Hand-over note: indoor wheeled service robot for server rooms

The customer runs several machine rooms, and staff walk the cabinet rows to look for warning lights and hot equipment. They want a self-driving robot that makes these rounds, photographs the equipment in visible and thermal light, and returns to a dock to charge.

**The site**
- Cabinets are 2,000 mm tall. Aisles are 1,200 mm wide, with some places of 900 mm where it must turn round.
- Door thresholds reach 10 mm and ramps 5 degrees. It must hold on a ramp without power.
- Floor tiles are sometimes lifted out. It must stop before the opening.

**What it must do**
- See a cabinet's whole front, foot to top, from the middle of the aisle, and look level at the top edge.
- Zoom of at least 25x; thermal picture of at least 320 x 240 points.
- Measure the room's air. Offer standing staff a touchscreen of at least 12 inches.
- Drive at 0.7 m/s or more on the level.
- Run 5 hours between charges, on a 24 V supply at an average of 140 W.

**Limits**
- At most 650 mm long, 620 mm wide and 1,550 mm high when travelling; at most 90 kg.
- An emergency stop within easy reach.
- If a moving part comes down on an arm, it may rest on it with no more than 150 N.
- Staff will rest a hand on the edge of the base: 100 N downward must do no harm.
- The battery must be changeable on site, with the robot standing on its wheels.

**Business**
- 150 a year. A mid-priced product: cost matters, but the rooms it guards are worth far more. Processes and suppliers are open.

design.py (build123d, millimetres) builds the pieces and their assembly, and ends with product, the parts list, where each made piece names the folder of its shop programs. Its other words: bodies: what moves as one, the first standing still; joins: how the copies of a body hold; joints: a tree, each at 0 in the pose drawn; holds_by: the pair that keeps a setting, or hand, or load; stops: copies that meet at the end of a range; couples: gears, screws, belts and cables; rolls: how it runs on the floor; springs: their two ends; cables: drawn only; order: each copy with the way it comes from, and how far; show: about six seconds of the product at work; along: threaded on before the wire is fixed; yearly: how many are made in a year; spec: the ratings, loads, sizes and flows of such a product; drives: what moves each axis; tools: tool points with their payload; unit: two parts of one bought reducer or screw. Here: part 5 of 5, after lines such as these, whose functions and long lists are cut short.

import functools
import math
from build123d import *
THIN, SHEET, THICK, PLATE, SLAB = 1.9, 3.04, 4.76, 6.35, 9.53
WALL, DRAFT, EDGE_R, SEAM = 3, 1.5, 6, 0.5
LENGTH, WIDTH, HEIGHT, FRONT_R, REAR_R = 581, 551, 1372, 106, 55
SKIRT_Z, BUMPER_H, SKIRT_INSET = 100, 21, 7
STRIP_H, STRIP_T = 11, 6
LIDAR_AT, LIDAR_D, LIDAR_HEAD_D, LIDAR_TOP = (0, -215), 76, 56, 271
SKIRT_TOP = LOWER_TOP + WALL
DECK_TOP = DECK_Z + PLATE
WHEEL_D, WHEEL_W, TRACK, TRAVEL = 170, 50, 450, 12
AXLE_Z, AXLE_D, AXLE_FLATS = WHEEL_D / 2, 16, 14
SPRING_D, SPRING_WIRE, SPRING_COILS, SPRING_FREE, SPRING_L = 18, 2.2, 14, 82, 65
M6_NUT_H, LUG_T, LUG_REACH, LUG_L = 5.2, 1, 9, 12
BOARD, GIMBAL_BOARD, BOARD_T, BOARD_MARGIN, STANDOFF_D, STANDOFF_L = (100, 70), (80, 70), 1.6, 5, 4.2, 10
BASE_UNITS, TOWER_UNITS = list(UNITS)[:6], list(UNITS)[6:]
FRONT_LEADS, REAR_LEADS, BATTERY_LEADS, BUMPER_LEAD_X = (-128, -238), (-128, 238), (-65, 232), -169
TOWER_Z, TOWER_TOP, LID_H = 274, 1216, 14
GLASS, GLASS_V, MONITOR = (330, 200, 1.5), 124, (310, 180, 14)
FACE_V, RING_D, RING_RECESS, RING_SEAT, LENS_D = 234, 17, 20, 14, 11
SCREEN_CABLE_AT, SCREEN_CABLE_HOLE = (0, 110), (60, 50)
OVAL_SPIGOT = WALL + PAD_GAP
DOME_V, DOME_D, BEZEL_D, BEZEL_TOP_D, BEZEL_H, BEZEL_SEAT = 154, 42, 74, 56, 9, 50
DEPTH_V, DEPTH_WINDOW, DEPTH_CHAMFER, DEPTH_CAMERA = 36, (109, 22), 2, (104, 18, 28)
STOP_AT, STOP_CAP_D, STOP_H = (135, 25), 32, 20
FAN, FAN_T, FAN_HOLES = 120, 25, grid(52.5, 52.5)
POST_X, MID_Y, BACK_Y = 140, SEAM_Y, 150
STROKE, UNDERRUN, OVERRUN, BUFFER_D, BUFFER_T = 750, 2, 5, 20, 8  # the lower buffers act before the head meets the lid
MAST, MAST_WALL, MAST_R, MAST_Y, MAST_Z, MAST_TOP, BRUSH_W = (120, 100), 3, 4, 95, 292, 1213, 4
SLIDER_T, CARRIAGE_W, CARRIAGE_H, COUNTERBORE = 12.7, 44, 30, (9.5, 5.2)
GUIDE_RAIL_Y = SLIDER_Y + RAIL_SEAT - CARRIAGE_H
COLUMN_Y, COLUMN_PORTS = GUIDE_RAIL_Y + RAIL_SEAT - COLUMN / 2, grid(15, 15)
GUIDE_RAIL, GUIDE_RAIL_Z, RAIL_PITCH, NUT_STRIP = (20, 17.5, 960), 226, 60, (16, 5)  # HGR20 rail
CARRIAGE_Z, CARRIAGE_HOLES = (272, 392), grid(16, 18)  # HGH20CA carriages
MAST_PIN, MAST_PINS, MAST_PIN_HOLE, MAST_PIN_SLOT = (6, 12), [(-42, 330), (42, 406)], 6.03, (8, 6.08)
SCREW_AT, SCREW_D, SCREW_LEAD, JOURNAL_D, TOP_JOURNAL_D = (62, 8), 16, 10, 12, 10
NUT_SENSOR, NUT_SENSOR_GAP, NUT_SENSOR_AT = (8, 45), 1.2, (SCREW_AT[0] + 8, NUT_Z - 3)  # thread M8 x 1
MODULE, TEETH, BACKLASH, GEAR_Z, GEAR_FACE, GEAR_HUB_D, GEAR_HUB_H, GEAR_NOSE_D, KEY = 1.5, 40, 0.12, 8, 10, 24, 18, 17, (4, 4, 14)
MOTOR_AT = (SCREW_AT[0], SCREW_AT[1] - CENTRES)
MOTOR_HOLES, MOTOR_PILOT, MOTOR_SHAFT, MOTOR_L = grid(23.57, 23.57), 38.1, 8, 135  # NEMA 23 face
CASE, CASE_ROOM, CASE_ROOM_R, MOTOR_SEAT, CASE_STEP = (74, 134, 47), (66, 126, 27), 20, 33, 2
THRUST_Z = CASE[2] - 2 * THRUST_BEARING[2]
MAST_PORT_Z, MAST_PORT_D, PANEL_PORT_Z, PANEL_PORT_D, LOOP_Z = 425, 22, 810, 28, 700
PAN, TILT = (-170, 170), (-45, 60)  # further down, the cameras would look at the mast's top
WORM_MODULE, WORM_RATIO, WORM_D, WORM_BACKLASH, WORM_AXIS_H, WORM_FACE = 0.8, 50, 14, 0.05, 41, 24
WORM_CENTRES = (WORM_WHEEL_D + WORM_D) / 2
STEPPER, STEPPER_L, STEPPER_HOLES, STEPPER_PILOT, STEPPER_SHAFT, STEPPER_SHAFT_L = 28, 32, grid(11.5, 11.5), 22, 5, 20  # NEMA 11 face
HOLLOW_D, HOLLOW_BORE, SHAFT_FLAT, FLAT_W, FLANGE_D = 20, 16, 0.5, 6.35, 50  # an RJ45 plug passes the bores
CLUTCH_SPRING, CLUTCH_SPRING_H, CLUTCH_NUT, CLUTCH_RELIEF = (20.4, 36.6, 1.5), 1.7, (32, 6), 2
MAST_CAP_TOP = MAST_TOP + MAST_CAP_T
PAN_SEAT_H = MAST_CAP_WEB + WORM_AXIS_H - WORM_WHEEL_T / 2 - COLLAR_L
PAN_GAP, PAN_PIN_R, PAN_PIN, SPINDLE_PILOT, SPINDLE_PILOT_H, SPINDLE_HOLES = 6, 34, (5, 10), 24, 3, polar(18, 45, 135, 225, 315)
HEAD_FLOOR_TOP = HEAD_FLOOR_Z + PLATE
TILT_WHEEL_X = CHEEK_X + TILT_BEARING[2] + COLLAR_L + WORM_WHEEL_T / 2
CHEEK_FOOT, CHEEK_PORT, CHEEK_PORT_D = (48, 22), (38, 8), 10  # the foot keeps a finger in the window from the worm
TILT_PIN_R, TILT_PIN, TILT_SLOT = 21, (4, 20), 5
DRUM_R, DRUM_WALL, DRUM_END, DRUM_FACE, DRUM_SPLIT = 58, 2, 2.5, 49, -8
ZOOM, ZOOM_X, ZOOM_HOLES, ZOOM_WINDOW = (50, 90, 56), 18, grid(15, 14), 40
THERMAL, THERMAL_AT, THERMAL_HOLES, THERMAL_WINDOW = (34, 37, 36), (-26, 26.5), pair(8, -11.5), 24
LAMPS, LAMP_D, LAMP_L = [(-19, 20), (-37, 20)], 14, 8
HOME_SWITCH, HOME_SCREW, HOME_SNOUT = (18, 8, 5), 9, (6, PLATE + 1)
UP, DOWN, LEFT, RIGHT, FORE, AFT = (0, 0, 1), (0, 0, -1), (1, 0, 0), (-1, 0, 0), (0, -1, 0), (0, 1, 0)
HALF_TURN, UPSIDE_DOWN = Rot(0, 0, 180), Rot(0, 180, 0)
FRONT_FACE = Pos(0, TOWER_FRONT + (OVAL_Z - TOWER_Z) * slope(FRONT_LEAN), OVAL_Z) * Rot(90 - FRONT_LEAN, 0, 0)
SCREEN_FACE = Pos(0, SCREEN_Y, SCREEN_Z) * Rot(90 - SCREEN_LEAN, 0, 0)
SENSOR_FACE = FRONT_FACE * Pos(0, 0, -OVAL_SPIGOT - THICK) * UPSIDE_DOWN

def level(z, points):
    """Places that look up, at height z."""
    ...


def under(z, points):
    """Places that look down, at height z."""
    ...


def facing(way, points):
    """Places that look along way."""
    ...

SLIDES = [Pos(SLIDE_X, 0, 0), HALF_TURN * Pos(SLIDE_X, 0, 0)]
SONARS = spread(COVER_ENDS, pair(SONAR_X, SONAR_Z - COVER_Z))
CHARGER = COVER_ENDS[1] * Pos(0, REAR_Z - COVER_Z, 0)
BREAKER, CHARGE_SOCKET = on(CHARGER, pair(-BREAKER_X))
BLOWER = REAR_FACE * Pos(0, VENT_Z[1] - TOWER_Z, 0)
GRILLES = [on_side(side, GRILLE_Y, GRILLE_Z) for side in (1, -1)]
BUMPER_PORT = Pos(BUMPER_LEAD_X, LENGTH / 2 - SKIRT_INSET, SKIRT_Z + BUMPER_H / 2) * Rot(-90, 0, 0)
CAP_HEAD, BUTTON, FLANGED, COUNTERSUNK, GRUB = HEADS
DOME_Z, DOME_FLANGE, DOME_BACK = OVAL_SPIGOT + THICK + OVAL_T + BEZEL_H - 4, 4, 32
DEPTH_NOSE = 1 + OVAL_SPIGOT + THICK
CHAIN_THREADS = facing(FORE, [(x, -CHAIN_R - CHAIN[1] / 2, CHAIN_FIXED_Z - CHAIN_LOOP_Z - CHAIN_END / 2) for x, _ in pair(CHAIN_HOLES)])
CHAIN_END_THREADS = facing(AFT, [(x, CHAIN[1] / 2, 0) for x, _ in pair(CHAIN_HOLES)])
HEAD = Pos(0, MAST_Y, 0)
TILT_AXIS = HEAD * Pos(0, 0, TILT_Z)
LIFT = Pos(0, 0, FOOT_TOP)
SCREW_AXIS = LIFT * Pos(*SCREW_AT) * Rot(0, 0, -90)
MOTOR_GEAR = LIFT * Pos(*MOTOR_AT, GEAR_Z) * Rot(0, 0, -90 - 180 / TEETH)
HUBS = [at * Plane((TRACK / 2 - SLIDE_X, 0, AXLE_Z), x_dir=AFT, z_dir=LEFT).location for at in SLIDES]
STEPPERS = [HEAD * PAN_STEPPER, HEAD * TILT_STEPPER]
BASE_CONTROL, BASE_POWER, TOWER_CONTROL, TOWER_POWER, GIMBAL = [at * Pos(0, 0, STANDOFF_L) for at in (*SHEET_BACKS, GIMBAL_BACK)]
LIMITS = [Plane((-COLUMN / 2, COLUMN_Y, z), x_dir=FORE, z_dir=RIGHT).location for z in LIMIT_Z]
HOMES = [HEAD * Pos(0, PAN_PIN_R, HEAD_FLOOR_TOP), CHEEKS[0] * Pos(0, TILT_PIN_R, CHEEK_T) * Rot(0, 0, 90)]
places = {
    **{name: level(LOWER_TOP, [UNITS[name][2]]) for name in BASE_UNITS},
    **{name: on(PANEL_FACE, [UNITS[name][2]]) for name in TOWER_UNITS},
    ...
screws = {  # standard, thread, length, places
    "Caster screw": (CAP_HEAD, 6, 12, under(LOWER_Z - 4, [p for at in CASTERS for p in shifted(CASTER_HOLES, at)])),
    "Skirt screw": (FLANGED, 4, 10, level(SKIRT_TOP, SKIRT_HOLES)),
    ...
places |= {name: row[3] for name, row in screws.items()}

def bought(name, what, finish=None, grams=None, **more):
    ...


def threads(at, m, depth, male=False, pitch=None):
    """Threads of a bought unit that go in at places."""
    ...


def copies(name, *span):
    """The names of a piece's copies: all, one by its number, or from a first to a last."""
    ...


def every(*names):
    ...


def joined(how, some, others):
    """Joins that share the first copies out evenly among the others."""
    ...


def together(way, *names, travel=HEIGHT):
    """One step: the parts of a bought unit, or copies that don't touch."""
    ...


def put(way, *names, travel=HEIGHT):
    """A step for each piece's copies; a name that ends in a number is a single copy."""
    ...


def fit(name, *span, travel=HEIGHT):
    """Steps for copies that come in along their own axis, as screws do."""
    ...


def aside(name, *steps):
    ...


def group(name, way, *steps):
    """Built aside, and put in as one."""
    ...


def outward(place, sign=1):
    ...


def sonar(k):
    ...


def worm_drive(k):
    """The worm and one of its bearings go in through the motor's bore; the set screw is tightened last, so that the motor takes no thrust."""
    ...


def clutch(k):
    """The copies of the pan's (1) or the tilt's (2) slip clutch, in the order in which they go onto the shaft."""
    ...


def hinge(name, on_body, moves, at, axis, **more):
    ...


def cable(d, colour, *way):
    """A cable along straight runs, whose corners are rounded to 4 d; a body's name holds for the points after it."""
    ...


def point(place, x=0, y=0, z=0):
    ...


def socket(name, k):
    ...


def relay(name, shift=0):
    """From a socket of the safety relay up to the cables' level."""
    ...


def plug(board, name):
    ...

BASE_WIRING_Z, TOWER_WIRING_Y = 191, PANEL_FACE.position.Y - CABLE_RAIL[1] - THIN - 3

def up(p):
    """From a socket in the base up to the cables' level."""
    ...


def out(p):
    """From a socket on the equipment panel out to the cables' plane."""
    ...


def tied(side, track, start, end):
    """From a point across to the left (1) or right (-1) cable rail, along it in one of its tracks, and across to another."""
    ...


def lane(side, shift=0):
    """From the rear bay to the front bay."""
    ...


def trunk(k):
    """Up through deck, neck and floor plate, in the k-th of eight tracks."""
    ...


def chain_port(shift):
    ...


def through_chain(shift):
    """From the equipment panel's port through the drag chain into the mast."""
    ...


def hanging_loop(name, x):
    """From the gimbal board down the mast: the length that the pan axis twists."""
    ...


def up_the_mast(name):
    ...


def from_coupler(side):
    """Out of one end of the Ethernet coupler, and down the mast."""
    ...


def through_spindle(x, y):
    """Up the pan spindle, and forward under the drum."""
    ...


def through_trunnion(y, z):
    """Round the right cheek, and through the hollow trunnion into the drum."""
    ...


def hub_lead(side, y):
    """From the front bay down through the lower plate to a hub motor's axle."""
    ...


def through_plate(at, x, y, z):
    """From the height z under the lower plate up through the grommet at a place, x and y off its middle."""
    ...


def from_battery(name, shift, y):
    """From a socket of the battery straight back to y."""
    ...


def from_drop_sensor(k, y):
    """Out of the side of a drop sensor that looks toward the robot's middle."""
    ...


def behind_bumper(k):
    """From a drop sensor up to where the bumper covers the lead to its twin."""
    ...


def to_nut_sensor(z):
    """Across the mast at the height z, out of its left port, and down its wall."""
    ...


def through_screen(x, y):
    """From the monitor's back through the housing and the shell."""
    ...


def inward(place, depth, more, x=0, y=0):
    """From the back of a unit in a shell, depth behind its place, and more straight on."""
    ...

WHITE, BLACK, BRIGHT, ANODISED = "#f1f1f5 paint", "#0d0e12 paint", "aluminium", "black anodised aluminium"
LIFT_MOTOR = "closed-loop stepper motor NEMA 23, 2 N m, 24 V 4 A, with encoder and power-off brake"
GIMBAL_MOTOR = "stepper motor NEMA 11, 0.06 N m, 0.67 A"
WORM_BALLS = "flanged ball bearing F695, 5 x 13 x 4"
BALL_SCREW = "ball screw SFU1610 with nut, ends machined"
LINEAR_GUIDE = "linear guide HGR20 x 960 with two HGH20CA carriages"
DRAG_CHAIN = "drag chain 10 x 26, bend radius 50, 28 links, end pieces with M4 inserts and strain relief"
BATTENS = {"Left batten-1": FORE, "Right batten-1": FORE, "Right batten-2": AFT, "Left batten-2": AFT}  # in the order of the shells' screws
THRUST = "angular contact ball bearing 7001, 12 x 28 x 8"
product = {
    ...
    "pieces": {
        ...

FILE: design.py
        **bought("Carriage", LINEAR_GUIDE, "steel", 300, material="bearing steel", threads=threads(facing(AFT, [(x, CARRIAGE_H, z) for x, z in CARRIAGE_HOLES]), 5, 6)),
        **bought("Limit switch", "inductive limit sensor 12 V, with two outputs", "#d9741c plastic", 20),
        **bought("Buffer", f"FOOT {BUFFER_D}x{BUFFER_T}"),
        **bought("Thrust bearing inner", THRUST, "steel", 7, material="bearing steel"),
        **bought("Thrust bearing outer", THRUST, "steel", 15, material="bearing steel"),
        **{name: {"bought": f"BEARING {size}"} for kind, size in (("Top", 6900), ("Pan", 6804), ("Tilt", 6804)) for name in (f"{kind} bearing inner", f"{kind} bearing outer")},
        **bought("Ball screw", BALL_SCREW, "steel", 1400, material="bearing steel", threads=threads(level(GEAR_Z + 0.5, [(0, 0)]), 10, GEAR_Z - 1, True, 1)),
        **bought("Ball nut", BALL_SCREW, "steel", 240, material="bearing steel"),
        **bought("Nut pin", "shoulder screw 4 x 55, M3", "blackened steel", 7, material="steel", threads=threads([Pos()], 3, 6, True)),
        **bought("Nut sensor", "inductive safety sensor M8 x 1, range 2, two tested outputs, 10 to 30 V", "steel", 15, threads=threads(level(NUT_SENSOR[1] - 5, [(0, 0)]), NUT_SENSOR[0], NUT_SENSOR[1] - 5, True, 1)),
        **bought("Sensor nut", "ISO4035 M8x1"),
        **bought("Key", "parallel key DIN 6885 A 4 x 4 x 14", "steel", 2, material="steel C45"),
        **bought("Screw nut", "ISO4035 M10x1"),
        **bought("Lift motor", LIFT_MOTOR, ANODISED, 1400, material="steel"),
        **bought("Lift rotor", LIFT_MOTOR, "steel", 330, material="steel"),
        **bought("Drag chain", DRAG_CHAIN, "#202124 plastic", 180, material="PA6", threads=threads(CHAIN_THREADS, 4, 4)),
        **bought("Chain end", DRAG_CHAIN, "#202124 plastic", 10, material="PA6", threads=threads(CHAIN_END_THREADS, 4, 4)),
        **bought("Stepper", GIMBAL_MOTOR, ANODISED, 88, material="steel", threads=threads(level(0, STEPPER_HOLES), 2.5, 4)),
        **bought("Stepper rotor", GIMBAL_MOTOR, "steel", 22, material="steel"),
        **bought("Worm bearing inner", WORM_BALLS, "steel", 1, material="bearing steel"),
        **bought("Worm bearing outer", WORM_BALLS, "steel", 2, material="bearing steel"),
        **bought("Worm nut", "ISO7040 M5"),
        **bought("Coupler", "RJ45 coupler with two ears", "#d8dadc plastic", 12),
        **bought("Clutch nut", "lock nut KM4, M20 x 1", "steel", 20, material="steel", threads=threads(level(CLUTCH_NUT[1], [(0, 0)]), HOLLOW_D, CLUTCH_NUT[1], pitch=1)),
        **bought("Clutch spring", "three nested disc springs 36.6 x 20.4 x 0.5, 2.3 high when free, 330 N at 1.7", "blackened steel", 9, material="spring steel"),
        **bought("Pan switch", "reflective optical home sensor 3.3 V, with a 6 mm snout", "black plastic", 2),
        **bought("Home switch", "reflective optical home sensor 3.3 V", "black plastic", 2),
        **bought("Zoom camera", "block camera 2560 x 1440, 32x zoom, 12 V 5 W, Ethernet, with a second video input and two lamp outputs", "#3a3d42 paint", 290, threads=threads(under(0, ZOOM_HOLES), 3, 5)),
        **bought("Thermal imager", "thermal imager 384 x 288, 12 V 2 W, digital video output", "#3a3d42 paint", 85, threads=threads(under(0, THERMAL_HOLES), 3, 5)),
        **bought("Zoom window", "glass window 40 x 2", "clear", 6, material="glass"),
        **bought("Thermal window", "germanium window 24 x 2", "#5b5468 paint", 5, material="glass"),
        **bought("Lamp", "LED fill lamp with lens, 12 V 1 W", "#fff6d8 plastic", 3),
        **bought("Contact nut", "ISO4032 M6"),
        **bought("Lug nut", "ISO7040 M6"),
        **bought("Ring lug", "angled crimp lug M6 for 2.5 mm2, tinned", "tin", 2, material="copper"),
        **bought("Clinch nut", "CLINCH M4"),
        **bought("Chain bracket nut", "ISO7040 M5"),
        **bought("Depth washer", "ISO7089 M3"),
        **{name: {"bought": "nylon sleeve 15 x 16, cut to length", "finish": "white plastic", "material": "PA6"} for name in ("Spindle liner", "Trunnion liner")},
        **bought("Standoff", f"STANDOFF M3x{STANDOFF_L}"),
        **bought("Boss insert", "INSERT M4x6"),
        **bought("Block insert", "INSERT M4x6"),
        **bought("Panel insert", "INSERT M3x4"),
        **bought("Pan circlip", "internal circlip JV 32 x 1.2, with inverted lugs", "blackened steel", 3, material="spring steel"),
        **bought("Pan pin", "ISO2338 %dx%d" % PAN_PIN),
        **bought("Mast pin", "ISO2338 %dx%d" % MAST_PIN),
        **bought("Tilt pin", "ISO2338 %dx%d" % TILT_PIN),
        **{name: {"bought": f"{standard} M{m}x{length}"} for name, (standard, m, length, _) in screws.items() if standard != FLANGED},
        **{
            name: {"bought": f"flanged button head screw M{m} x {length} with nylon patch", "finish": "blackened steel", "material": "steel", "threads": threads([Pos()], m, length, True)}
            for name, (standard, m, length, _) in screws.items() if standard == FLANGED
        },
    },
    "bodies": {
        "frame": ["Lower plate-1"],
        **{f"{side} slide": [f"Slide block-{k}", f"Axle cap-{k}", f"Hub stator-{k}", *copies("Bush", 4 * k - 3, 4 * k), *copies("Spring seat", 2 * k - 1, 2 * k), *copies("Axle screw", 4 * k - 3, 4 * k)] for k, side in ((1, "left"), (2, "right"))},
        **{f"{side} wheel": [f"Hub rotor-{k}", f"Tyre-{k}"] for k, side in ((1, "left"), (2, "right"))},
        **{f"caster {part} {k}": [f"Caster {part}-{k}"] for k in range(1, 5) for part in ("fork", "wheel")},
        "lift screw": every("Ball screw", "Key", "Screw gear", "Screw nut", "Thrust bearing inner", "Top bearing inner"),
        "lift rotor": every("Lift rotor", "Motor gear", "Gear set screw"),
        "mast": [
            *every("Mast", "Slider", "Carriage", "Nut holder", "Ball nut", "Carriage screw", "Holder screw", "Nut pin", "Mast pin", "Mast screw", "Mast grommet"),
            *every("Nut cushion", "Nut sensor", "Sensor nut"),
            *every("Mast cap", "Mast cap screw", "Pan bearing outer", "Pan circlip", "Pan spacer", "Gimbal bracket", "Gimbal board", "Coupler", "Coupler screw"),
            "Chain end-1", "Chain bracket-2", *every("Chain bracket bolt", "Chain bracket nut"), *copies("Chain screw", 3, 4), "Pan pin-1", *copies("Standoff", 17, 20), *copies("Board screw", 17, 20),
            "Stepper bracket-1", "Stepper-1", *copies("Stepper screw", 1, 4), *copies("Stepper bracket screw", 1, 2), *copies("Worm bearing outer", 1, 2), *every("Bracket screw"),
        ],
        "pan rotor": ["Stepper rotor-1", "Worm-1", "Worm set screw-1", "Worm nut-1", *copies("Worm bearing inner", 1, 2)],
        "head": [
            *every("Head floor", "Spindle", "Spindle liner", "Spindle screw", "Pan bearing inner", "Pan sleeve", "Cheek", "Cheek screw", "Tilt bearing outer", "Pan switch", "Home switch", "Home screw"),
            *every("Face shell", "Nape shell", "Eye", "Head block", "Block insert", "Head screw"),
            *clutch(1), "Mesh shim-1", "Pan pin-2", "Stepper bracket-2", "Stepper-2", *copies("Stepper screw", 5, 8), *copies("Stepper bracket screw", 3, 4), *copies("Worm bearing outer", 3, 4),
        ],
        "tilt rotor": ["Stepper rotor-2", "Worm-2", "Worm set screw-2", "Worm nut-2", *copies("Worm bearing inner", 3, 4)],
        "cradle": [
            *every("Cradle", "Zoom camera", "Thermal imager", "Camera screw", "Zoom hood", "Thermal hood", "Zoom window", "Thermal window", "Lamp"),
            *every("Drive trunnion", "Cable trunnion", "Trunnion liner", "Trunnion screw", "Hood screw", "Tilt pin", "Tilt bearing inner"), *clutch(2),
        ],
    },
    "joins": [
        *joined("glue", every("Bumper", "Light strip"), ["Skirt-1"]),
        *joined("glue", every("Sonar can"), every("Front cover", "Rear cover")),
        *joined("glue", copies("Stop ring", 1, 4), every("Slide bracket")),
        *joined("glue", copies("Stop ring", 5, 8), ["Lower plate-1"]),
        *joined("snap", every("Spring clip"), every("Guide post")),
        *joined("glue", every("Bush"), every("Slide block")),  # with retaining compound
        *joined("press", copies("Standoff", 1, 16), ["Board tray-1", "Equipment panel-1"]),
        *joined("press", copies("Standoff", 17, 20), ["Gimbal bracket-1"]),
        *joined("press", copies("Clinch nut", 1, 4), every("Seam bracket")),
        *joined("press", copies("Clinch nut", 5, 16), list(BATTENS)),
        *joined("press", copies("Clinch nut", 17, 20), ["Battery tray-1"]),
        *joined("snap", every("Edge trim"), every("Deck", "Floor plate")),
        *joined("snap", every("Plate grommet"), ["Lower plate-1"]),
        *joined("snap", every("Panel grommet", "Mast grommet"), ["Equipment panel-1", "Mast-1", "Mast-1"]),
        *joined("glue", every("Buffer"), ["Lift foot-1", "Top plate-1"]),
        *joined("glue", every("Brush"), ["Top plate-1"]),
        *joined("glue", every("Screen boss", "Touchscreen", "Camera ring"), ["Screen housing-1"]),  # the touchscreen on stretch-release tape, so that it can be changed
        *joined("glue", every("Face camera"), ["Camera ring-1"]),
        *joined("press", every("Boss insert", "Block insert"), every("Screen boss", "Head block")),  # knurled inserts, melted in, here and in the oval panel
        *joined("press", every("Panel insert"), ["Oval panel-1"]),
        *joined("glue", every("Dome bezel"), ["Oval panel-1"]),
        *joined("glue", every("Oval gasket"), ["Sensor plate-1"]),
        *joined("press", every("Top bearing inner"), ["Ball screw-1"]),
        *joined("glue", every("Nut cushion"), ["Nut holder-1"]),
        *joined("rests", every("Nut cushion"), ["Ball nut-1"]),
        *joined("press", every("Mast pin"), ["Slider-1"]),
        *joined("press", every("Worm bearing outer"), every("Stepper bracket")),
        *joined("press", every("Pan bearing outer"), ["Mast cap-1"]),
        *joined("snap", every("Pan circlip"), ["Mast cap-1"]),
        *joined("press", every("Tilt bearing outer", "Tilt bearing inner"), every("Cheek", "Drive trunnion", "Cable trunnion")),
        *joined("press", every("Pan pin", "Tilt pin"), ["Mast cap-1", "Head floor-1", "Drive trunnion-1"]),
        *joined("glue", every("Spindle liner", "Trunnion liner"), every("Spindle", "Cable trunnion")),
        *joined("glue", every("Zoom window"), ["Zoom hood-1"]),
        *joined("glue", every("Thermal window", "Lamp"), ["Thermal hood-1"]),
        *joined("glue", every("Head block"), ["Face shell-1", "Nape shell-1", "Nape shell-1"]),
        *joined("glue", every("Eye"), ["Face shell-1"]),
    ],
    "joints": [
        *[{"name": f"{side} slide", "type": "slide", "on": "frame", "moves": f"{side} slide", "at": tuple(point(at, z=AXLE_Z)), "axis": UP, "range": [-TRAVEL, TRAVEL], "holds_by": "load"} for side, at in zip(("left", "right"), SLIDES)],
        *[hinge(f"{side} wheel", f"{side} slide", f"{side} wheel", at.position, LEFT) for side, at in zip(("left", "right"), HUBS)],
        *[hinge(f"caster swivel {k}", "frame", f"caster fork {k}", point(at, z=-14), UP) for k, at in enumerate(places["Caster fork"], 1)],
        *[hinge(f"caster wheel {k}", f"caster fork {k}", f"caster wheel {k}", at.position, LEFT) for k, at in enumerate(places["Caster wheel"], 1)],
        {"name": "lift", "type": "slide", "on": "frame", "moves": "mast", "at": (0, GUIDE_RAIL_Y + GUIDE_RAIL[1] / 2, CARRIAGE_Z[0]), "axis": UP, "range": [0, STROKE]},
        hinge("lift screw", "frame", "lift screw", point(SCREW_AXIS, z=THRUST_Z), UP),
        hinge("lift rotor", "frame", "lift rotor", point(MOTOR_GEAR, z=MOTOR_SEAT), UP),
        hinge("pan", "mast", "head", point(HEAD, z=MAST_CAP_TOP - PAN_SEAT_H / 2), UP, range=PAN),
        hinge("pan rotor", "mast", "pan rotor", STEPPERS[0].position, outward(STEPPERS[0])),
        hinge("tilt", "head", "cradle", TILT_AXIS.position, LEFT, range=TILT),
        hinge("tilt rotor", "head", "tilt rotor", STEPPERS[1].position, outward(STEPPERS[1])),
    ],
    "stops": [
        *[{"joint": f"{side} slide", "at": at, "between": [f"Slide block-{k}", f"Stop ring-{2 * k + (4 if at > 0 else 0)}"]} for k, side in ((1, "left"), (2, "right")) for at in (-TRAVEL, TRAVEL)],
    ],
    "couples": [
        {"follows": "lift screw", "drive": "lift", "ratio": -360 / SCREW_LEAD, "between": ["Ball screw-1", "Ball nut-1"], "unit": True},
        {"follows": "lift rotor", "drive": "lift screw", "ratio": -1, "between": ["Motor gear-1", "Screw gear-1"]},
        {"follows": "pan rotor", "drive": "pan", "ratio": WORM_RATIO, "between": ["Worm-1", "Worm wheel-1"]},
        {"follows": "tilt rotor", "drive": "tilt", "ratio": -WORM_RATIO, "between": ["Worm-2", "Worm wheel-2"]},
    ],
    "drives": [
        # 5 N m each climb 5 degrees and speed up by 0.5 m/s2. A 10 mm step takes 7.3 from rest, and the tyres pass 9.8 at a friction of 0.6.
        # The brakes' 4 N m hold on the slope, which asks 2.9, and the driver brakes no harder. With 80 ms to react, 80 kg stop from 0.7 m/s in 271,
        # or from the relay's 0.75 in 386 with brakes 10 % weak on a fall of 1 degree, and from 0.3 m/s in 250 down 5 degrees; the drop sensors look 450 ahead.
        # A stop makes 44 N m of pitch, and 53 with the mast up. The casters lift at 65, and the wheel springs then unload faster than the weight leans.
        *[{"joint": f"{side} wheel", "by": [f"Hub stator-{k}", f"Hub rotor-{k}"], "rated": 6, "peak": 12, "speed": 472, "brake": True} for k, side in ((1, "left"), (2, "right"))],
        # 0.9 N m at 600 rpm, on a lead of 10 at 88 %. The nut sensor stops the nut long before it can pull, so an arm under the head meets only
        # the mast's 8 kg: 80 N at rest, and 190 N as it lands at full speed.
        {"joint": "lift", "by": ["Lift motor-1", "Lift rotor-1"], "rated": 500, "peak": 900, "speed": 100, "brake": True},
        # 0.04 N m at 500 rpm, times 50 at 35 %. The worms lock themselves; under a hand the clutches slip at 1.2 N m, which is 60 N on a worm's
        # bearings and 23 MPa in a tooth. Each axis finds its home switch before a round, and comes to its presets from one side.
        {"joint": "pan", "by": ["Stepper-1", "Stepper rotor-1"], "rated": 0.7, "peak": 1, "speed": 60, "brake": False},
        {"joint": "tilt", "by": ["Stepper-2", "Stepper rotor-2"], "rated": 0.7, "peak": 1, "speed": 30, "brake": False},
    ],
    "tools": [{"on": "Zoom camera-1", "at": tuple(point(TILT_AXIS, ZOOM_X, DRUM_FACE)), "payload_kg": 0.5}],
    "rolls": {"along": FORE, "wheels": [["left wheel", "Tyre-1"], ["right wheel", "Tyre-2"], *[[f"caster wheel {k}", f"Caster wheel-{k}"] for k in range(1, 5)]]},
    "springs": [{"copy": f"Wheel spring-{k}", "from": ["left slide" if k < 3 else "right slide", tuple(at.position)], "to": ["frame", tuple(point(at, z=SPRING_L))]} for k, at in enumerate(places["Wheel spring"], 1)],
    # Supply rails
    #   Battery, 24 V 30 Ah, 30 A on 4 mm2 through the breaker to the fuse block. Its BMS reports charge, current and temperature by RS-485.
    #   Charging, 10 A on 2.5 mm2: the rear contacts and the hand charger's socket reach the charge port (fuse 15 A) through ideal diodes.
    #     They are dead from inside, and charge a flat battery with the controller off. The charge current says that the robot has docked.
    #   Motor rail, 24 V, fuse 20 A on 2.5 mm2, through the contactor: wheel driver (12 A from the rail at most, 15 A peak to each hub motor,
    #     with its encoder, temperature sensor and 0.2 A brake) and lift driver (4 A, to the lift motor, its encoder and its 0.3 A brake).
    #   Electronics rail, 24 V, fuse 10 A, loaded with 5 A: both power boards, and from the tower's the computer with speaker and USB cameras.
    #   Base 12 V, 2 x 3 A, from the base's power board: lidar (0.3 A); safety relay, and through this the bumper, drop sensors and nut sensor
    #     (0.5 A); controller, and through this the light strip, sonars, dock receiver and inertial unit (1.3 A).
    #   Tower 12 V, 2 x 3 A, from the tower's power board: screen (0.7 A); switch and controller, and through this the blower, air sensor,
    #     limit switches and, by the drag chain, the gimbal board (2.3 A). Its 5 V 3 A feeds the router (1 A).
    #   Gimbal board, 12 V 2 A: home switches, the steppers (0.67 A a phase) by way of the safety relay, and one lead to the zoom camera that
    #     loops on to the thermal imager. The zoom camera switches the lamps, and sends both pictures by Ethernet.
    # Sockets: on the power boards 24 V is on Mini-Fit, 12 V on VH and 5 V on XA; on the gimbal board the supply is on XH 4, the cameras on XH 2,
    #   the stop loop on XH 3, the motors on PH and the home switches on ZH. Each CAN and RS-485 socket of a board has a TVS array.
    # Stop circuit: the safety relay's four contacts drop the contactor, whose mirror contact it watches, take the enable from wheel driver and
    #   lift driver, and break the supply of the pan and tilt drivers; the three brakes close. Computer and cameras stay on. Neither controller
    #   nor CAN bus lies in that path. The relay trips on
    #     the stop button's two channels, and the nut sensor's two;
    #     the bumper, pressed or broken, on its 8k2 input;
    #     either pair of drop sensors, whose outputs lie in series; their window passes the crest of a 5 degree ramp, and opens on a fall of 60;
    #     the base controller's heartbeat, if it misses 50 ms;
    #     a wheel's encoder, over 0.75 m/s; or over 0.3 m/s in reverse, while the lower limit switch doesn't see the mast, or while the inertial
    #     unit's output says more than 1 degree of slope.
    #   Its signal contact tells the base controller, which reads the cause by RS-485 and asks for a reset; after the button or the nut sensor
    #   the screen must say so. With a bumper or drop sensor still tripped the relay allows only 0.1 m/s, away from it; while the nut sensor
    #   is, it holds the lift driver's lower limit input open, so that the nut can only rise.
    # The bumper's 7 mm are the last resort: lidar, depth camera and sonars slow the robot before it.
    # Battery, charging and motor rail run in single cores, red and black; each other line is one cable with all its cores, the return among
    #   them. Its plugs, its ties to deck, rails and post, and the slack that lets a cover or the head come off aren't drawn
    "cables": [
        # battery, breaker and fuses
        cable(4.5, "red", *from_battery("main", -5, 234), (BATTERY_LEADS[0] - 5, BATTERY_LEADS[1] + 2, 150), *inward(BREAKER, 36, 22, -4, -5)[::-1]),
        cable(4.5, "red", *inward(BREAKER, 36, 28, y=5), *up(socket("Fuse block", 0))[::-1]),
        cable(4.5, "black", *from_battery("main", 5, 227), *through_plate(BATTERY_LEADS, -1.5, -5, 112), (60, 196, BASE_WIRING_Z), *up(socket("Fuse block", 3))[::-1]),
        cable(3, "grey", *from_battery("data", 0, 229), *through_plate(BATTERY_LEADS, 5, -3, 114), *up(plug(BASE_CONTROL, "serial c"))[::-1]),
        cable(6, "red", *up(socket("Fuse block", 2)), *up(plug(BASE_POWER, "24 V in"))[::-1]),
        # charging
        *[
            line
            for side, colour, lug in zip((1, -1), ("black", "red"), places["Ring lug"])
            for line in (
                cable(4, colour, *inward(lug * UPSIDE_DOWN, LUG_L, 48 + 3 * side, y=LUG_REACH), (170, 210 - 3 * side, BASE_WIRING_Z), *up(socket("Charge diode", 1) + Vector(2.5 * side, 0, 0))[::-1]),
                cable(4, colour, *inward(CHARGE_SOCKET, 30, 36, 3 * side), (190, 216, BASE_WIRING_Z - 3 * side), *up(socket("Charge diode", 2) + Vector(2.5 * side, 0, 0))[::-1]),
                cable(4, colour, *from_battery("charge", 5 * side, 236 - side), *through_plate(BATTERY_LEADS, 2 + 2.5 * side, 4 - side, 112), (-60, 200 + 2.5 * side, BASE_WIRING_Z), (160, 190 + 2.5 * side, BASE_WIRING_Z), *up(socket("Charge diode", 0) + Vector(0, 2 * side, 0))[::-1]),
            )
        ],
        cable(3, "grey", *inward(CHARGER, 30, 25), *up(plug(BASE_CONTROL, "serial c") + Vector(3, 0, 0))[::-1]),
        # motor rail
        cable(4, "red", *up(socket("Fuse block", 1)), *lane(1, -28), *up(socket("Contactor", 0))[::-1]),
        cable(4, "red", *up(socket("Contactor", 1)), *up(socket("Wheel driver", 2) + Vector(2.5, 0, 0))[::-1]),
        cable(4, "black", *up(socket("Fuse block", 3) + Vector(-3, 0, 0)), *lane(1, -23), *up(socket("Wheel driver", 2) + Vector(-2.5, 0, 0))[::-1]),
        cable(4, "red", *up(socket("Contactor", 2)), *trunk(6), *out(socket("Lift driver", 0) + Vector(-2.5, 0, 0))[::-1]),
        cable(4, "black", *up(socket("Fuse block", 3) + Vector(3, 0, 0)), *lane(1, -18), *trunk(6.5), *out(socket("Lift driver", 0) + Vector(2.5, 0, 0))[::-1]),
        cable(6, "black", *up(socket("Wheel driver", 6)), (60, -135, BASE_WIRING_Z), *hub_lead(1, -3)),
        cable(4.5, "grey", *up(socket("Wheel driver", 5)), (54, -130, BASE_WIRING_Z), *hub_lead(1, 3)),
        cable(6, "black", *up(socket("Wheel driver", 0)), *hub_lead(-1, -3)),
        cable(4.5, "grey", *up(socket("Wheel driver", 1)), *hub_lead(-1, 3)),
        cable(6, "black", *out(socket("Lift driver", 1)), (MOTOR_AT[0], TOWER_WIRING_Y, 420), (*MOTOR_AT, 420), point(LIFT, *MOTOR_AT, MOTOR_SEAT + MOTOR_L)),
        cable(4, "grey", *out(socket("Lift driver", 2)), (MOTOR_AT[0] + 14, TOWER_WIRING_Y, 410), (MOTOR_AT[0] + 14, MOTOR_AT[1], 410), point(LIFT, MOTOR_AT[0] + 14, MOTOR_AT[1], MOTOR_SEAT + MOTOR_L)),
        # stop circuit
        cable(4, "yellow", (*STOP_AT, TOWER_TOP - 45), (*STOP_AT, 1120), (POST_X - 9, MID_Y + 21, 1060), (POST_X - 9, MID_Y + 21, 380), (110, MID_Y + 21, 355), (110, TOWER_WIRING_Y, 355), *trunk(5)[1::-1], *lane(1)[::-1], *relay("button")[::-1]),
        cable(3, "yellow", *inward(BUMPER_PORT, 1, 16), *through_plate(REAR_LEADS, -3, 3, BUMPER_PORT.position.Z), *relay("bumper")[::-1]),
        *[cable(3, "yellow", *behind_bumper(k), *behind_bumper(k + 1)[::-1]) for k in (0, 2)],
        cable(3, "yellow", *from_drop_sensor(1, 3), *through_plate(FRONT_LEADS, 0, 0, 114), *lane(-1, 6)[::-1], *relay("front drop")[::-1]),
        cable(3, "yellow", *from_drop_sensor(2, 3), *through_plate(REAR_LEADS, 2, -3, 114), *relay("rear drop")[::-1]),
        cable(3, "yellow", *relay("nut"), *lane(-1, -2), *trunk(-1), *tied(-1, 10, Vector(trunk(-1)[-1]), chain_port(6))[2:], *through_chain(6), *to_nut_sensor(MAST_PORT_Z - 6)),
        cable(3, "yellow", *relay("speed", -2), *lane(-1, -18), *trunk(2.5)[:2], (-28, -80, 405), (-28, COLUMN_Y - 10, 405), point(LIMITS[0], 0, 9, 4) + Vector(-3, -10, 0)),
        cable(3, "yellow", *relay("speed", 2), *lane(1, 15), *up(socket("Inertial unit", 0) + Vector(3, 0, 0))[::-1]),
        cable(4, "yellow", *relay("contactor"), *lane(1, 5), *up(socket("Contactor", 3))[::-1]),
        cable(3, "yellow", *relay("lift"), *lane(1, -13), *trunk(7), *out(socket("Lift driver", 3))[::-1]),
        cable(4, "yellow", *relay("wheels"), *lane(-1, -14), *up(socket("Wheel driver", 3))[::-1]),

        cable(3, "yellow", *relay("gimbal"), *lane(-1, -10), *trunk(2), *tied(-1, 8, Vector(trunk(2)[-1]), chain_port(2.7))[2:], *through_chain(2.7), *up_the_mast("stop")),
        cable(3, "black", *up(plug(BASE_POWER, "12 V b")), *relay("12 V")[::-1]),
        *[cable(3, "grey", *relay("controller", 3 * k - 3), *up(plug(BASE_CONTROL, name) + Vector(3, 0, 0))[::-1]) for k, name in enumerate(("serial b", "in c", "out b"))],
        # base: supply, bus and sensors
        cable(4, "black", *up(plug(BASE_POWER, "12 V c")), *up(plug(BASE_CONTROL, "12 V"))[::-1]),
        cable(5, "red", *up(plug(BASE_POWER, "24 V out")), *lane(-1, -6), *trunk(0), *tied(-1, 0, Vector(trunk(0)[-1]), plug(TOWER_POWER, "24 V in"))[2:]),
        cable(4, "violet", *up(plug(BASE_CONTROL, "CAN a")), *lane(1, -5), (40, -125, BASE_WIRING_Z), *up(socket("Wheel driver", 4))[::-1]),
        cable(4, "violet", *up(plug(BASE_CONTROL, "CAN b")), *lane(1, -9), *trunk(4), *tied(1, 3, Vector(trunk(4)[-1]), plug(TOWER_CONTROL, "CAN a"))[2:]),
        cable(3, "grey", *up(plug(BASE_CONTROL, "serial a")), *lane(1, 9), *inward(SONARS[0], 15, 40, 8)[::-1]),
        cable(3, "grey", *inward(SONARS[0], 15, 14, -8), *inward(SONARS[1], 15, 14)[::-1]),
        cable(3, "grey", *up(plug(BASE_CONTROL, "serial a") + Vector(3, 0, 0)), *inward(SONARS[3], 15, 40, -8)[::-1]),
        cable(3, "grey", *inward(SONARS[3], 15, 24, 8, 7), *inward(SONARS[2], 15, 24, 0, 7)[::-1]),
        cable(3, "grey", *up(plug(BASE_CONTROL, "serial b")), *lane(1, 12), *up(socket("Inertial unit", 0))[::-1]),
        cable(3, "green", *up(plug(BASE_CONTROL, "out a")), (-70, 255, BASE_WIRING_Z), (-70, 255, SKIRT_TOP + STRIP_H / 2), (-70, LENGTH / 2 - SKIRT_INSET - 0.5 - STRIP_T, SKIRT_TOP + STRIP_H / 2)),
        cable(3, "black", *up(plug(BASE_POWER, "12 V a")), *lane(-1, 10), trunk(1)[0], (*trunk(1)[0][:2], DECK_TOP + 13), (-10, -150, DECK_TOP + 13), (-10, LIDAR_AT[1] + LIDAR_D / 2 - 1.3, DECK_TOP + 13)),
        cable(4, "blue", (0, LIDAR_AT[1] + LIDAR_D / 2, DECK_TOP + 13), (0, -150, DECK_TOP + 13), (*trunk(3)[0][:2], DECK_TOP + 13), *trunk(3)[1:], *out(socket("Network switch", 4))[::-1]),
        # tower
        cable(4, "red", *tied(-1, 0, plug(TOWER_POWER, "24 V out"), socket("Computer", 0))),
        cable(4, "black", *tied(-1, 1, plug(TOWER_POWER, "12 V b"), socket("Network switch", 0))),
        cable(4, "black", *out(plug(TOWER_POWER, "12 V c")), *out(plug(TOWER_CONTROL, "12 V"))[::-1]),
        cable(3, "black", *tied(-1, 2, plug(TOWER_POWER, "5 V"), socket("Router", 0))),
        cable(4, "blue", *tied(-1, 3, socket("Network switch", 2), socket("Computer", 1))),
        cable(4, "blue", *tied(-1, 4, socket("Network switch", 3), socket("Router", 1))),
        cable(3, "grey", *tied(1, 0, plug(TOWER_CONTROL, "serial b"), socket("Computer", 7))),
        cable(3, "grey", *tied(1, 1, plug(TOWER_CONTROL, "serial a"), socket("Lift driver", 4))),
        cable(3, "grey", *tied(-1, 9, plug(TOWER_CONTROL, "serial c"), point(GRILLES[1], 0, -20))[:3], *inward(GRILLES[1], WALL + 26, 20, 18, -20)[::-1]),
        cable(3, "grey", point(LIMITS[0], 0, 9, 4) + Vector(0, -10, 0), (-24, COLUMN_Y - 10, 415), *tied(1, 2, Vector(-24, -80, 415), plug(TOWER_CONTROL, "in a"))),
        cable(3, "grey", point(LIMITS[1], 0, -9, 4) + Vector(0, -10, 0), (-24, COLUMN_Y - 10, 1100), (-45, COLUMN_Y - 10, 1020), (-45, -85, 1020), *tied(1, 2, Vector(-45, -105, 945), plug(TOWER_CONTROL, "in b"))),
        cable(3, "black", *tied(1, 6, plug(TOWER_CONTROL, "out a"), Vector(0, 0, 940))[:4], (110, TOWER_WIRING_Y, 1010), (110, point(BLOWER, z=-WALL - FAN_T / 2).Y, 1010), point(BLOWER, -FAN / 2, -10, -WALL - FAN_T / 2)),
        cable(3, "black", *tied(1, 4, socket("Computer", 6), GRILLES[0].position)[:3], *inward(GRILLES[0], WALL + 20, 20, -12)[::-1]),
        cable(4, "black", *through_screen(SCREEN_CABLE_HOLE[0] / 4, -4), *tied(1, 3, Vector(15, TOWER_WIRING_Y, 940), socket("Computer", 5))[1:]),
        cable(3, "red", *through_screen(SCREEN_CABLE_HOLE[0] / 4, 4), *tied(-1, 5, Vector(15, TOWER_WIRING_Y, 945), plug(TOWER_POWER, "12 V a"))[1:]),
        cable(3, "black", *inward(SCREEN_FACE, 13 + GLASS[2], 12, 0, FACE_V), point(SCREEN_FACE, -SCREEN_CABLE_HOLE[0] / 4, SCREEN_CABLE_AT[1], -24), through_screen(-SCREEN_CABLE_HOLE[0] / 4, 0)[1], *tied(1, 5, Vector(-15, TOWER_WIRING_Y, 935), socket("Computer", 2))[1:]),
        cable(3, "black", *inward(FRONT_FACE, OVAL_SPIGOT + THICK + DOME_BACK, 30, 0, DOME_V), *out(socket("Computer", 3))[::-1]),
        cable(4, "black", *inward(FRONT_FACE, OVAL_SPIGOT + THICK + DEPTH_CAMERA[2] - DEPTH_NOSE, 25, 32, DEPTH_V), *out(socket("Computer", 4))[::-1]),
        # drag chain, mast and head
        cable(5, "violet", *tied(-1, 6, plug(TOWER_CONTROL, "CAN b"), chain_port(-1.5)), *through_chain(-1.5), *up_the_mast("supply")),
        cable(4, "blue", *tied(-1, 7, socket("Network switch", 1), chain_port(-6)), *through_chain(-6), *from_coupler(-1)[::-1]),
        cable(4, "blue", "mast", *from_coupler(1), *through_spindle(0, 4), *through_trunnion(-3, 0), point(TILT_AXIS, ZOOM_X - ZOOM[0] / 2, -3)),
        cable(3, "black", "mast", plug(GIMBAL, "pan"), (-22, MAST_Y - WORM_CENTRES, plug(GIMBAL, "pan").Z), (WORM_FACE + 20, MAST_Y - WORM_CENTRES, plug(GIMBAL, "pan").Z), point(STEPPERS[0], 0, STEPPER / 2, -20)),
        cable(3, "black", *hanging_loop("tilt", 44), *through_spindle(4, -1), (TILT_WHEEL_X, MAST_Y - CHEEK_PORT[0], HEAD_FLOOR_TOP + CHEEK_PORT[1]), point(STEPPERS[1], 0, -STEPPER / 2, WORM_FACE - CHEEK_PORT[0])),
        cable(2, "grey", *hanging_loop("home", 32), *through_spindle(0, -4)[:-1], (26, MAST_Y - 4, HEAD_FLOOR_TOP + 6), point(HOMES[0], 0, -16, 3), point(HOMES[0], 0, -HOME_SWITCH[1] / 2, 3)),
        cable(2, "grey", "head", point(HOMES[0], (HOME_SCREW + HOME_SWITCH[0]) / 2, 0, 3), point(HOMES[0], 24, 0, 3), point(HOMES[0], 45, 3, CHEEK_PORT[1]), point(HOMES[0], 75, 3, CHEEK_PORT[1]), point(HOMES[0], 73, 0, 45), point(HOMES[1], 0, -16, 3), point(HOMES[1], 0, -HOME_SWITCH[1] / 2, 3)),
        # in the drum: 12 V to the zoom camera and on to the thermal imager, and the lamps
        cable(3, "red", *hanging_loop("cameras", 38), *through_spindle(-4, -1), *through_trunnion(2, 0), point(TILT_AXIS, ZOOM_X - ZOOM[0] / 2, 2)),
        *[
            cable(2.5, colour, "cradle", point(TILT_AXIS, ZOOM_X - ZOOM[0] / 2, -10, z), point(TILT_AXIS, THERMAL_AT[0], -10, z), point(TILT_AXIS, THERMAL_AT[0], THERMAL_AT[1] - THERMAL[1] / 2, z))
            for colour, z in (("red", -10), ("grey", -18))
        ],
        *[cable(2, "red", "cradle", point(TILT_AXIS, ZOOM_X - ZOOM[0] / 2, 20 - 4 * k, z), point(TILT_AXIS, x, 20 - 4 * k, z), point(TILT_AXIS, x, DRUM_FACE - LAMP_L, z)) for k, (x, z) in enumerate(LAMPS)],
    ],
    # Screws that clamp metal on metal, set screws and the nuts of ball screw and clutches go in with medium thread locker. None comes near ABS,
    # which it cracks: the flanged screws have a dry nylon patch and get 0.5 N m (14 MPa under the flange), and those in inserts go in dry.
    # Gears, worms, clutches and ball screw are greased.
    "order": [
        # chassis
        *put(UP, "Lower plate", "Plate grommet"),
        *put(DOWN, "Drop bracket"), *fit("Drop bracket screw"), *fit("Drop sensor"), *fit("Drop sensor screw"),
        *put(UP, "Skirt"), *fit("Skirt screw"), *put(UP, "Bumper", "Light strip"),
        *fit("Short post", 1, 4), *fit("Chassis screw"),
        *fit("Cover post"), *fit("Cover post screw"),
        *put(DOWN, "Bumper backing"), *fit("Backing screw"),
        *fit("Bobbin"), *group("battery tray", DOWN, put(UP, "Battery tray"), fit("Clinch nut", 17, 20)), *fit("Tray screw", 1, 6),
        *group("nose", DOWN, put(UP, "Nose guard"), fit("Nose bobbin")), *fit("Tray screw", 7, 9),
        *put(UP, *BASE_UNITS),
        *group("base boards", UP, put(UP, "Board tray"), together(DOWN, *copies("Standoff", 1, 8)), put(UP, "Power board-1", "Controller board-1"), fit("Board screw", 1, 8)),
        *fit("Base unit screw"),
        # sprung wheels: each slide holds its own springs, so neither its screws nor the deck go on against them
        *together(DOWN, *copies("Stop ring", 5, 8)),
        *[
            step
            for k, side in ((1, "left"), (2, "right"))
            for step in group(
                f"{side} wheel slide", DOWN,
                put(UP, f"Slide bracket-{k}"), fit("Stop ring", 2 * k - 1, 2 * k), fit("Guide post", 2 * k - 1, 2 * k), fit("Guide screw", 2 * k - 1, 2 * k),
                group(f"{side} motor block", UP, put(UP, f"Slide block-{k}"), fit("Bush", 4 * k - 3, 4 * k), together(UP, f"Hub stator-{k}", f"Hub rotor-{k}", f"Tyre-{k}"), put(UP, f"Axle cap-{k}"), fit("Axle screw", 4 * k - 3, 4 * k)),
                fit("Spring seat", 2 * k - 1, 2 * k), fit("Wheel spring", 2 * k - 1, 2 * k), fit("Spring seat", 2 * k + 3, 2 * k + 4),
                together(RIGHT if k == 1 else LEFT, *copies("Spring clip", 2 * k - 1, 2 * k)),
            )
        ],
        *fit("Slide bracket screw"),
        *group("deck", UP, put(UP, "Deck", "Edge trim-1"), fit("Short post", 5, 8), fit("Post screw", 1, 4), put(UP, "Lidar shim", "Lidar"), fit("Lidar screw")),
        *fit("Post screw", 5, 8), *fit("Guide screw", 5, 8),
        *[step for k in range(1, 5) for step in together(DOWN, f"Caster plate-{k}", f"Caster fork-{k}", f"Caster wheel-{k}")],
        *fit("Caster screw"),
        *[step for k in (1, 2) for step in group(f"seam bracket {k}", UP, put(UP, f"Seam bracket-{k}"), fit("Clinch nut", 2 * k - 1, 2 * k))],
        *fit("Seam bracket screw"),
        # lift
        *group(
            "lift", UP,
            put(UP, "Gear case"),
            *[together(UP, f"Thrust bearing inner-{k}", f"Thrust bearing outer-{k}") for k in (1, 2)],
            put(UP, "Retainer"), fit("Retainer screw"),
            group("ball screw", UP, together(UP, "Ball screw-1", "Ball nut-1"), group("nut holder", UP, put(UP, "Nut holder"), put(DOWN, "Nut cushion")), fit("Nut pin"), together(UP, "Top bearing inner-1", "Top bearing outer-1")),
            [{"put": ["Key-1"], "path": [[0, -12, 0], [0, 0, -40]]}],
            put(DOWN, "Screw gear", "Screw nut"), together(UP, "Lift motor-1", "Lift rotor-1"), fit("Lift motor screw"), put(DOWN, "Motor gear"), fit("Gear set screw"),
            put(DOWN, "Lift foot"), fit("Case screw"), together(UP, *copies("Buffer", 1, 2)),
            group("column", UP, put(UP, "Column", "Nut strip", "Column nut"), put(AFT, "Guide rail"), fit("Rail screw"), put(UP, "Carriage-1", "Carriage-2"), fit("Limit switch"), fit("Limit screw")),
            fit("Column screw"), group("slider", AFT, put(AFT, "Slider"), fit("Mast pin")), fit("Carriage screw"), fit("Holder screw"),
        ),
        *fit("Foot screw"),
        # tower
        *group(
            "tower frame", UP,
            put(UP, "Floor plate", "Edge trim-2"), put(DOWN, "Lidar shield"), fit("Shield screw"), fit("Tower post", 1, 2), fit("Post screw", 9, 10), put(UP, "Slot nut"),
            *[group(f"batten {k + 1}", way, put(way, name), fit("Clinch nut", 3 * k + 5, 3 * k + 7)) for k, (name, way) in enumerate(BATTENS.items())],
            fit("Batten screw"),
            put(LEFT, "Chain bracket-1", travel=100), fit("Chain bracket screw", travel=100), fit("Tower post", 3, 4), fit("Post screw", 11, 12),
        ),
        *fit("Post screw", 13, 16),
        *fit("Nut sensor"), *fit("Sensor nut"),
        *group("mast", AFT, put(UP, "Mast"), fit("Mast grommet"), put(RIGHT, "Chain bracket-2"), fit("Chain bracket bolt"), fit("Chain bracket nut", travel=60)),
        *fit("Mast screw"), *together(UP, "Drag chain-1", "Chain end-1"), *fit("Chain screw"),
        *group(
            "equipment panel", FORE,
            put(FORE, "Equipment panel", "Panel grommet"), together(AFT, *copies("Standoff", 9, 16)), put(FORE, "Power board-2", "Controller board-2"), fit("Board screw", 9, 16),
            put(FORE, *TOWER_UNITS), fit("Tower unit screw"),
        ),
        *put(FORE, "Cable rail"), *fit("Panel screw"),
        *group("top plate", UP, put(UP, "Top plate"), together(DOWN, *copies("Buffer", 3, 4))),
        *fit("Top plate screw"),
        *group("lid", UP, put(UP, "Lid", "Stop button"), fit("Panel nut", 1)),
        *fit("Shell screw", 13, 16), *put(UP, "Brush"),
        # head
        *group(
            "pan and tilt unit", UP,
            put(UP, "Mast cap", "Pan pin-1"),
            together(UP, "Pan bearing inner-2", "Pan bearing outer-2"), put(UP, "Pan circlip", "Pan spacer", "Pan sleeve"), together(UP, "Pan bearing inner-1", "Pan bearing outer-1"),
            group("gimbal board", DOWN, put(UP, "Gimbal bracket"), together(AFT, *copies("Standoff", 17, 20)), put(FORE, "Gimbal board", "Coupler"), fit("Board screw", 17, 20), fit("Coupler screw")),
            fit("Bracket screw"),
            group(
                "head", UP,
                put(UP, "Head floor"), put(DOWN, "Pan pin-2", "Spindle", "Spindle liner"), fit("Spindle screw"), put(UP, "Pan switch"), fit("Home screw", 1),
                put(UP, "Mesh shim"), group("tilt drive", UP, worm_drive(2)), fit("Stepper bracket screw", 3, 4),
                group(
                    "camera drum", UP,
                    put(UP, "Cradle", "Zoom camera", "Thermal imager"), fit("Camera screw"),
                    group("drive trunnion", LEFT, put(LEFT, "Drive trunnion", "Tilt pin")), put(RIGHT, "Cable trunnion", "Trunnion liner"), fit("Trunnion screw"),
                    group("zoom hood", LEFT, put(LEFT, "Zoom hood"), put(AFT, "Zoom window")),
                    group("thermal hood", RIGHT, put(RIGHT, "Thermal hood"), put(AFT, "Thermal window", "Lamp")), fit("Hood screw"),
                    *[group(f"cheek {k}", way, put(way, f"Cheek-{k}"), together(Vector(way) * -1, f"Tilt bearing inner-{k}", f"Tilt bearing outer-{k}")) for k, way in ((1, LEFT), (2, RIGHT))],
                    put(LEFT, "Home switch"), fit("Home screw", 2), put(LEFT, *clutch(2)[:-1]), fit("Collar set screw", 2),
                ),
                fit("Cheek screw"),
                group("face", FORE, put(FORE, "Face shell", "Eye"), together(AFT, *copies("Head block", 1, 2)), fit("Block insert", 1, 2)),
                group("nape", AFT, put(AFT, "Nape shell"), together(FORE, *copies("Head block", 3, 6)), fit("Block insert", 3, 6)),
                fit("Head screw"),
            ),
            put(DOWN, *clutch(1)[:-1]), fit("Collar set screw", 1),
            aside("pan drive", worm_drive(1)), [{"put": ["@pan drive"], "path": [[0, -2.2, 0], [0, 0, -300]]}], fit("Stepper bracket screw", 1, 2),
        ),
        *fit("Mast cap screw"),
        # shells of the tower
        *group(
            "front", FORE,
            put(FORE, "Front shell"),
            group("oval panel", outward(FRONT_FACE), put(FORE, "Oval panel"), fit("Panel insert"), put(outward(FRONT_FACE), "Dome bezel")),
            group("sensor plate", outward(SENSOR_FACE), put(AFT, "Sensor plate"), put(outward(FRONT_FACE), "Oval gasket")),
            fit("Oval screw"), together(outward(SENSOR_FACE), "Dome camera-1", "Dome-1"), fit("Dome screw"),
            group("depth camera", outward(SENSOR_FACE), put(AFT, "Depth bracket"), put(Plane(SENSOR_FACE).y_dir, "Depth camera"), fit("Depth screw", 1, 2)),
            fit("Depth washer"), fit("Depth screw", 3, 4), fit("Grille"), put(outward(GRILLES[0], -1), "Speaker", travel=100), put(outward(GRILLES[1], -1), "Air sensor", travel=100), fit("Grille screw"),
            put(outward(SCREEN_FACE), "Screen back"),
            group(
                "screen", outward(SCREEN_FACE),
                put(outward(SCREEN_FACE), "Screen housing", "Touchscreen", "Camera ring"), put(outward(SCREEN_FACE, -1), "Face camera"), fit("Screen boss"), fit("Boss insert"),
            ),
            fit("Screen screw"),
        ),
        *fit("Shell screw", 1, 6), *group("rear", AFT, put(AFT, "Rear shell"), put(outward(BLOWER, -1), "Blower"), fit("Blower screw")), *fit("Shell screw", 7, 12),
        # covers of the base
        *group("front cover", FORE, put(UP, "Front cover"), sonar(1), sonar(2)),
        *group(
            "rear cover", AFT,
            put(UP, "Rear cover"), sonar(3), sonar(4), fit("Contact"), put(outward(CHARGER, -1), "Contact insulator", "Contact nut", "Ring lug", "Lug nut", travel=100),
            put(outward(CHARGER), "Breaker", "Charge socket", "Dock receiver"), fit("Panel nut", 2, 4, travel=100),
        ),
        *fit("Cover screw"), *fit("Seam screw"),
        # battery, with the robot on its wheels
        *put(AFT, "Battery"), *group("tail", AFT, put(AFT, "Tail guard"), fit("Tail bobbin")), *fit("Tail screw"),
    ],
    "show": [
        {"move": {"roll": 500}, "seconds": 1.4},
        {"move": {"lift": STROKE, "pan": 90}, "seconds": 1.8},
        {"move": {"pan": 165, "tilt": 45}, "seconds": 1},
        {"move": {"pan": 110, "tilt": -40}, "seconds": 1},
        {"move": {"lift": 0, "pan": 0, "tilt": 0}, "seconds": 1.6},
    ],
    "spec": {
        "size": [WIDTH, LENGTH, HEIGHT],
        "grams": 80000,
        "volts": 24,
        "watts": 140,
        "run_hours": 5,
    },
}
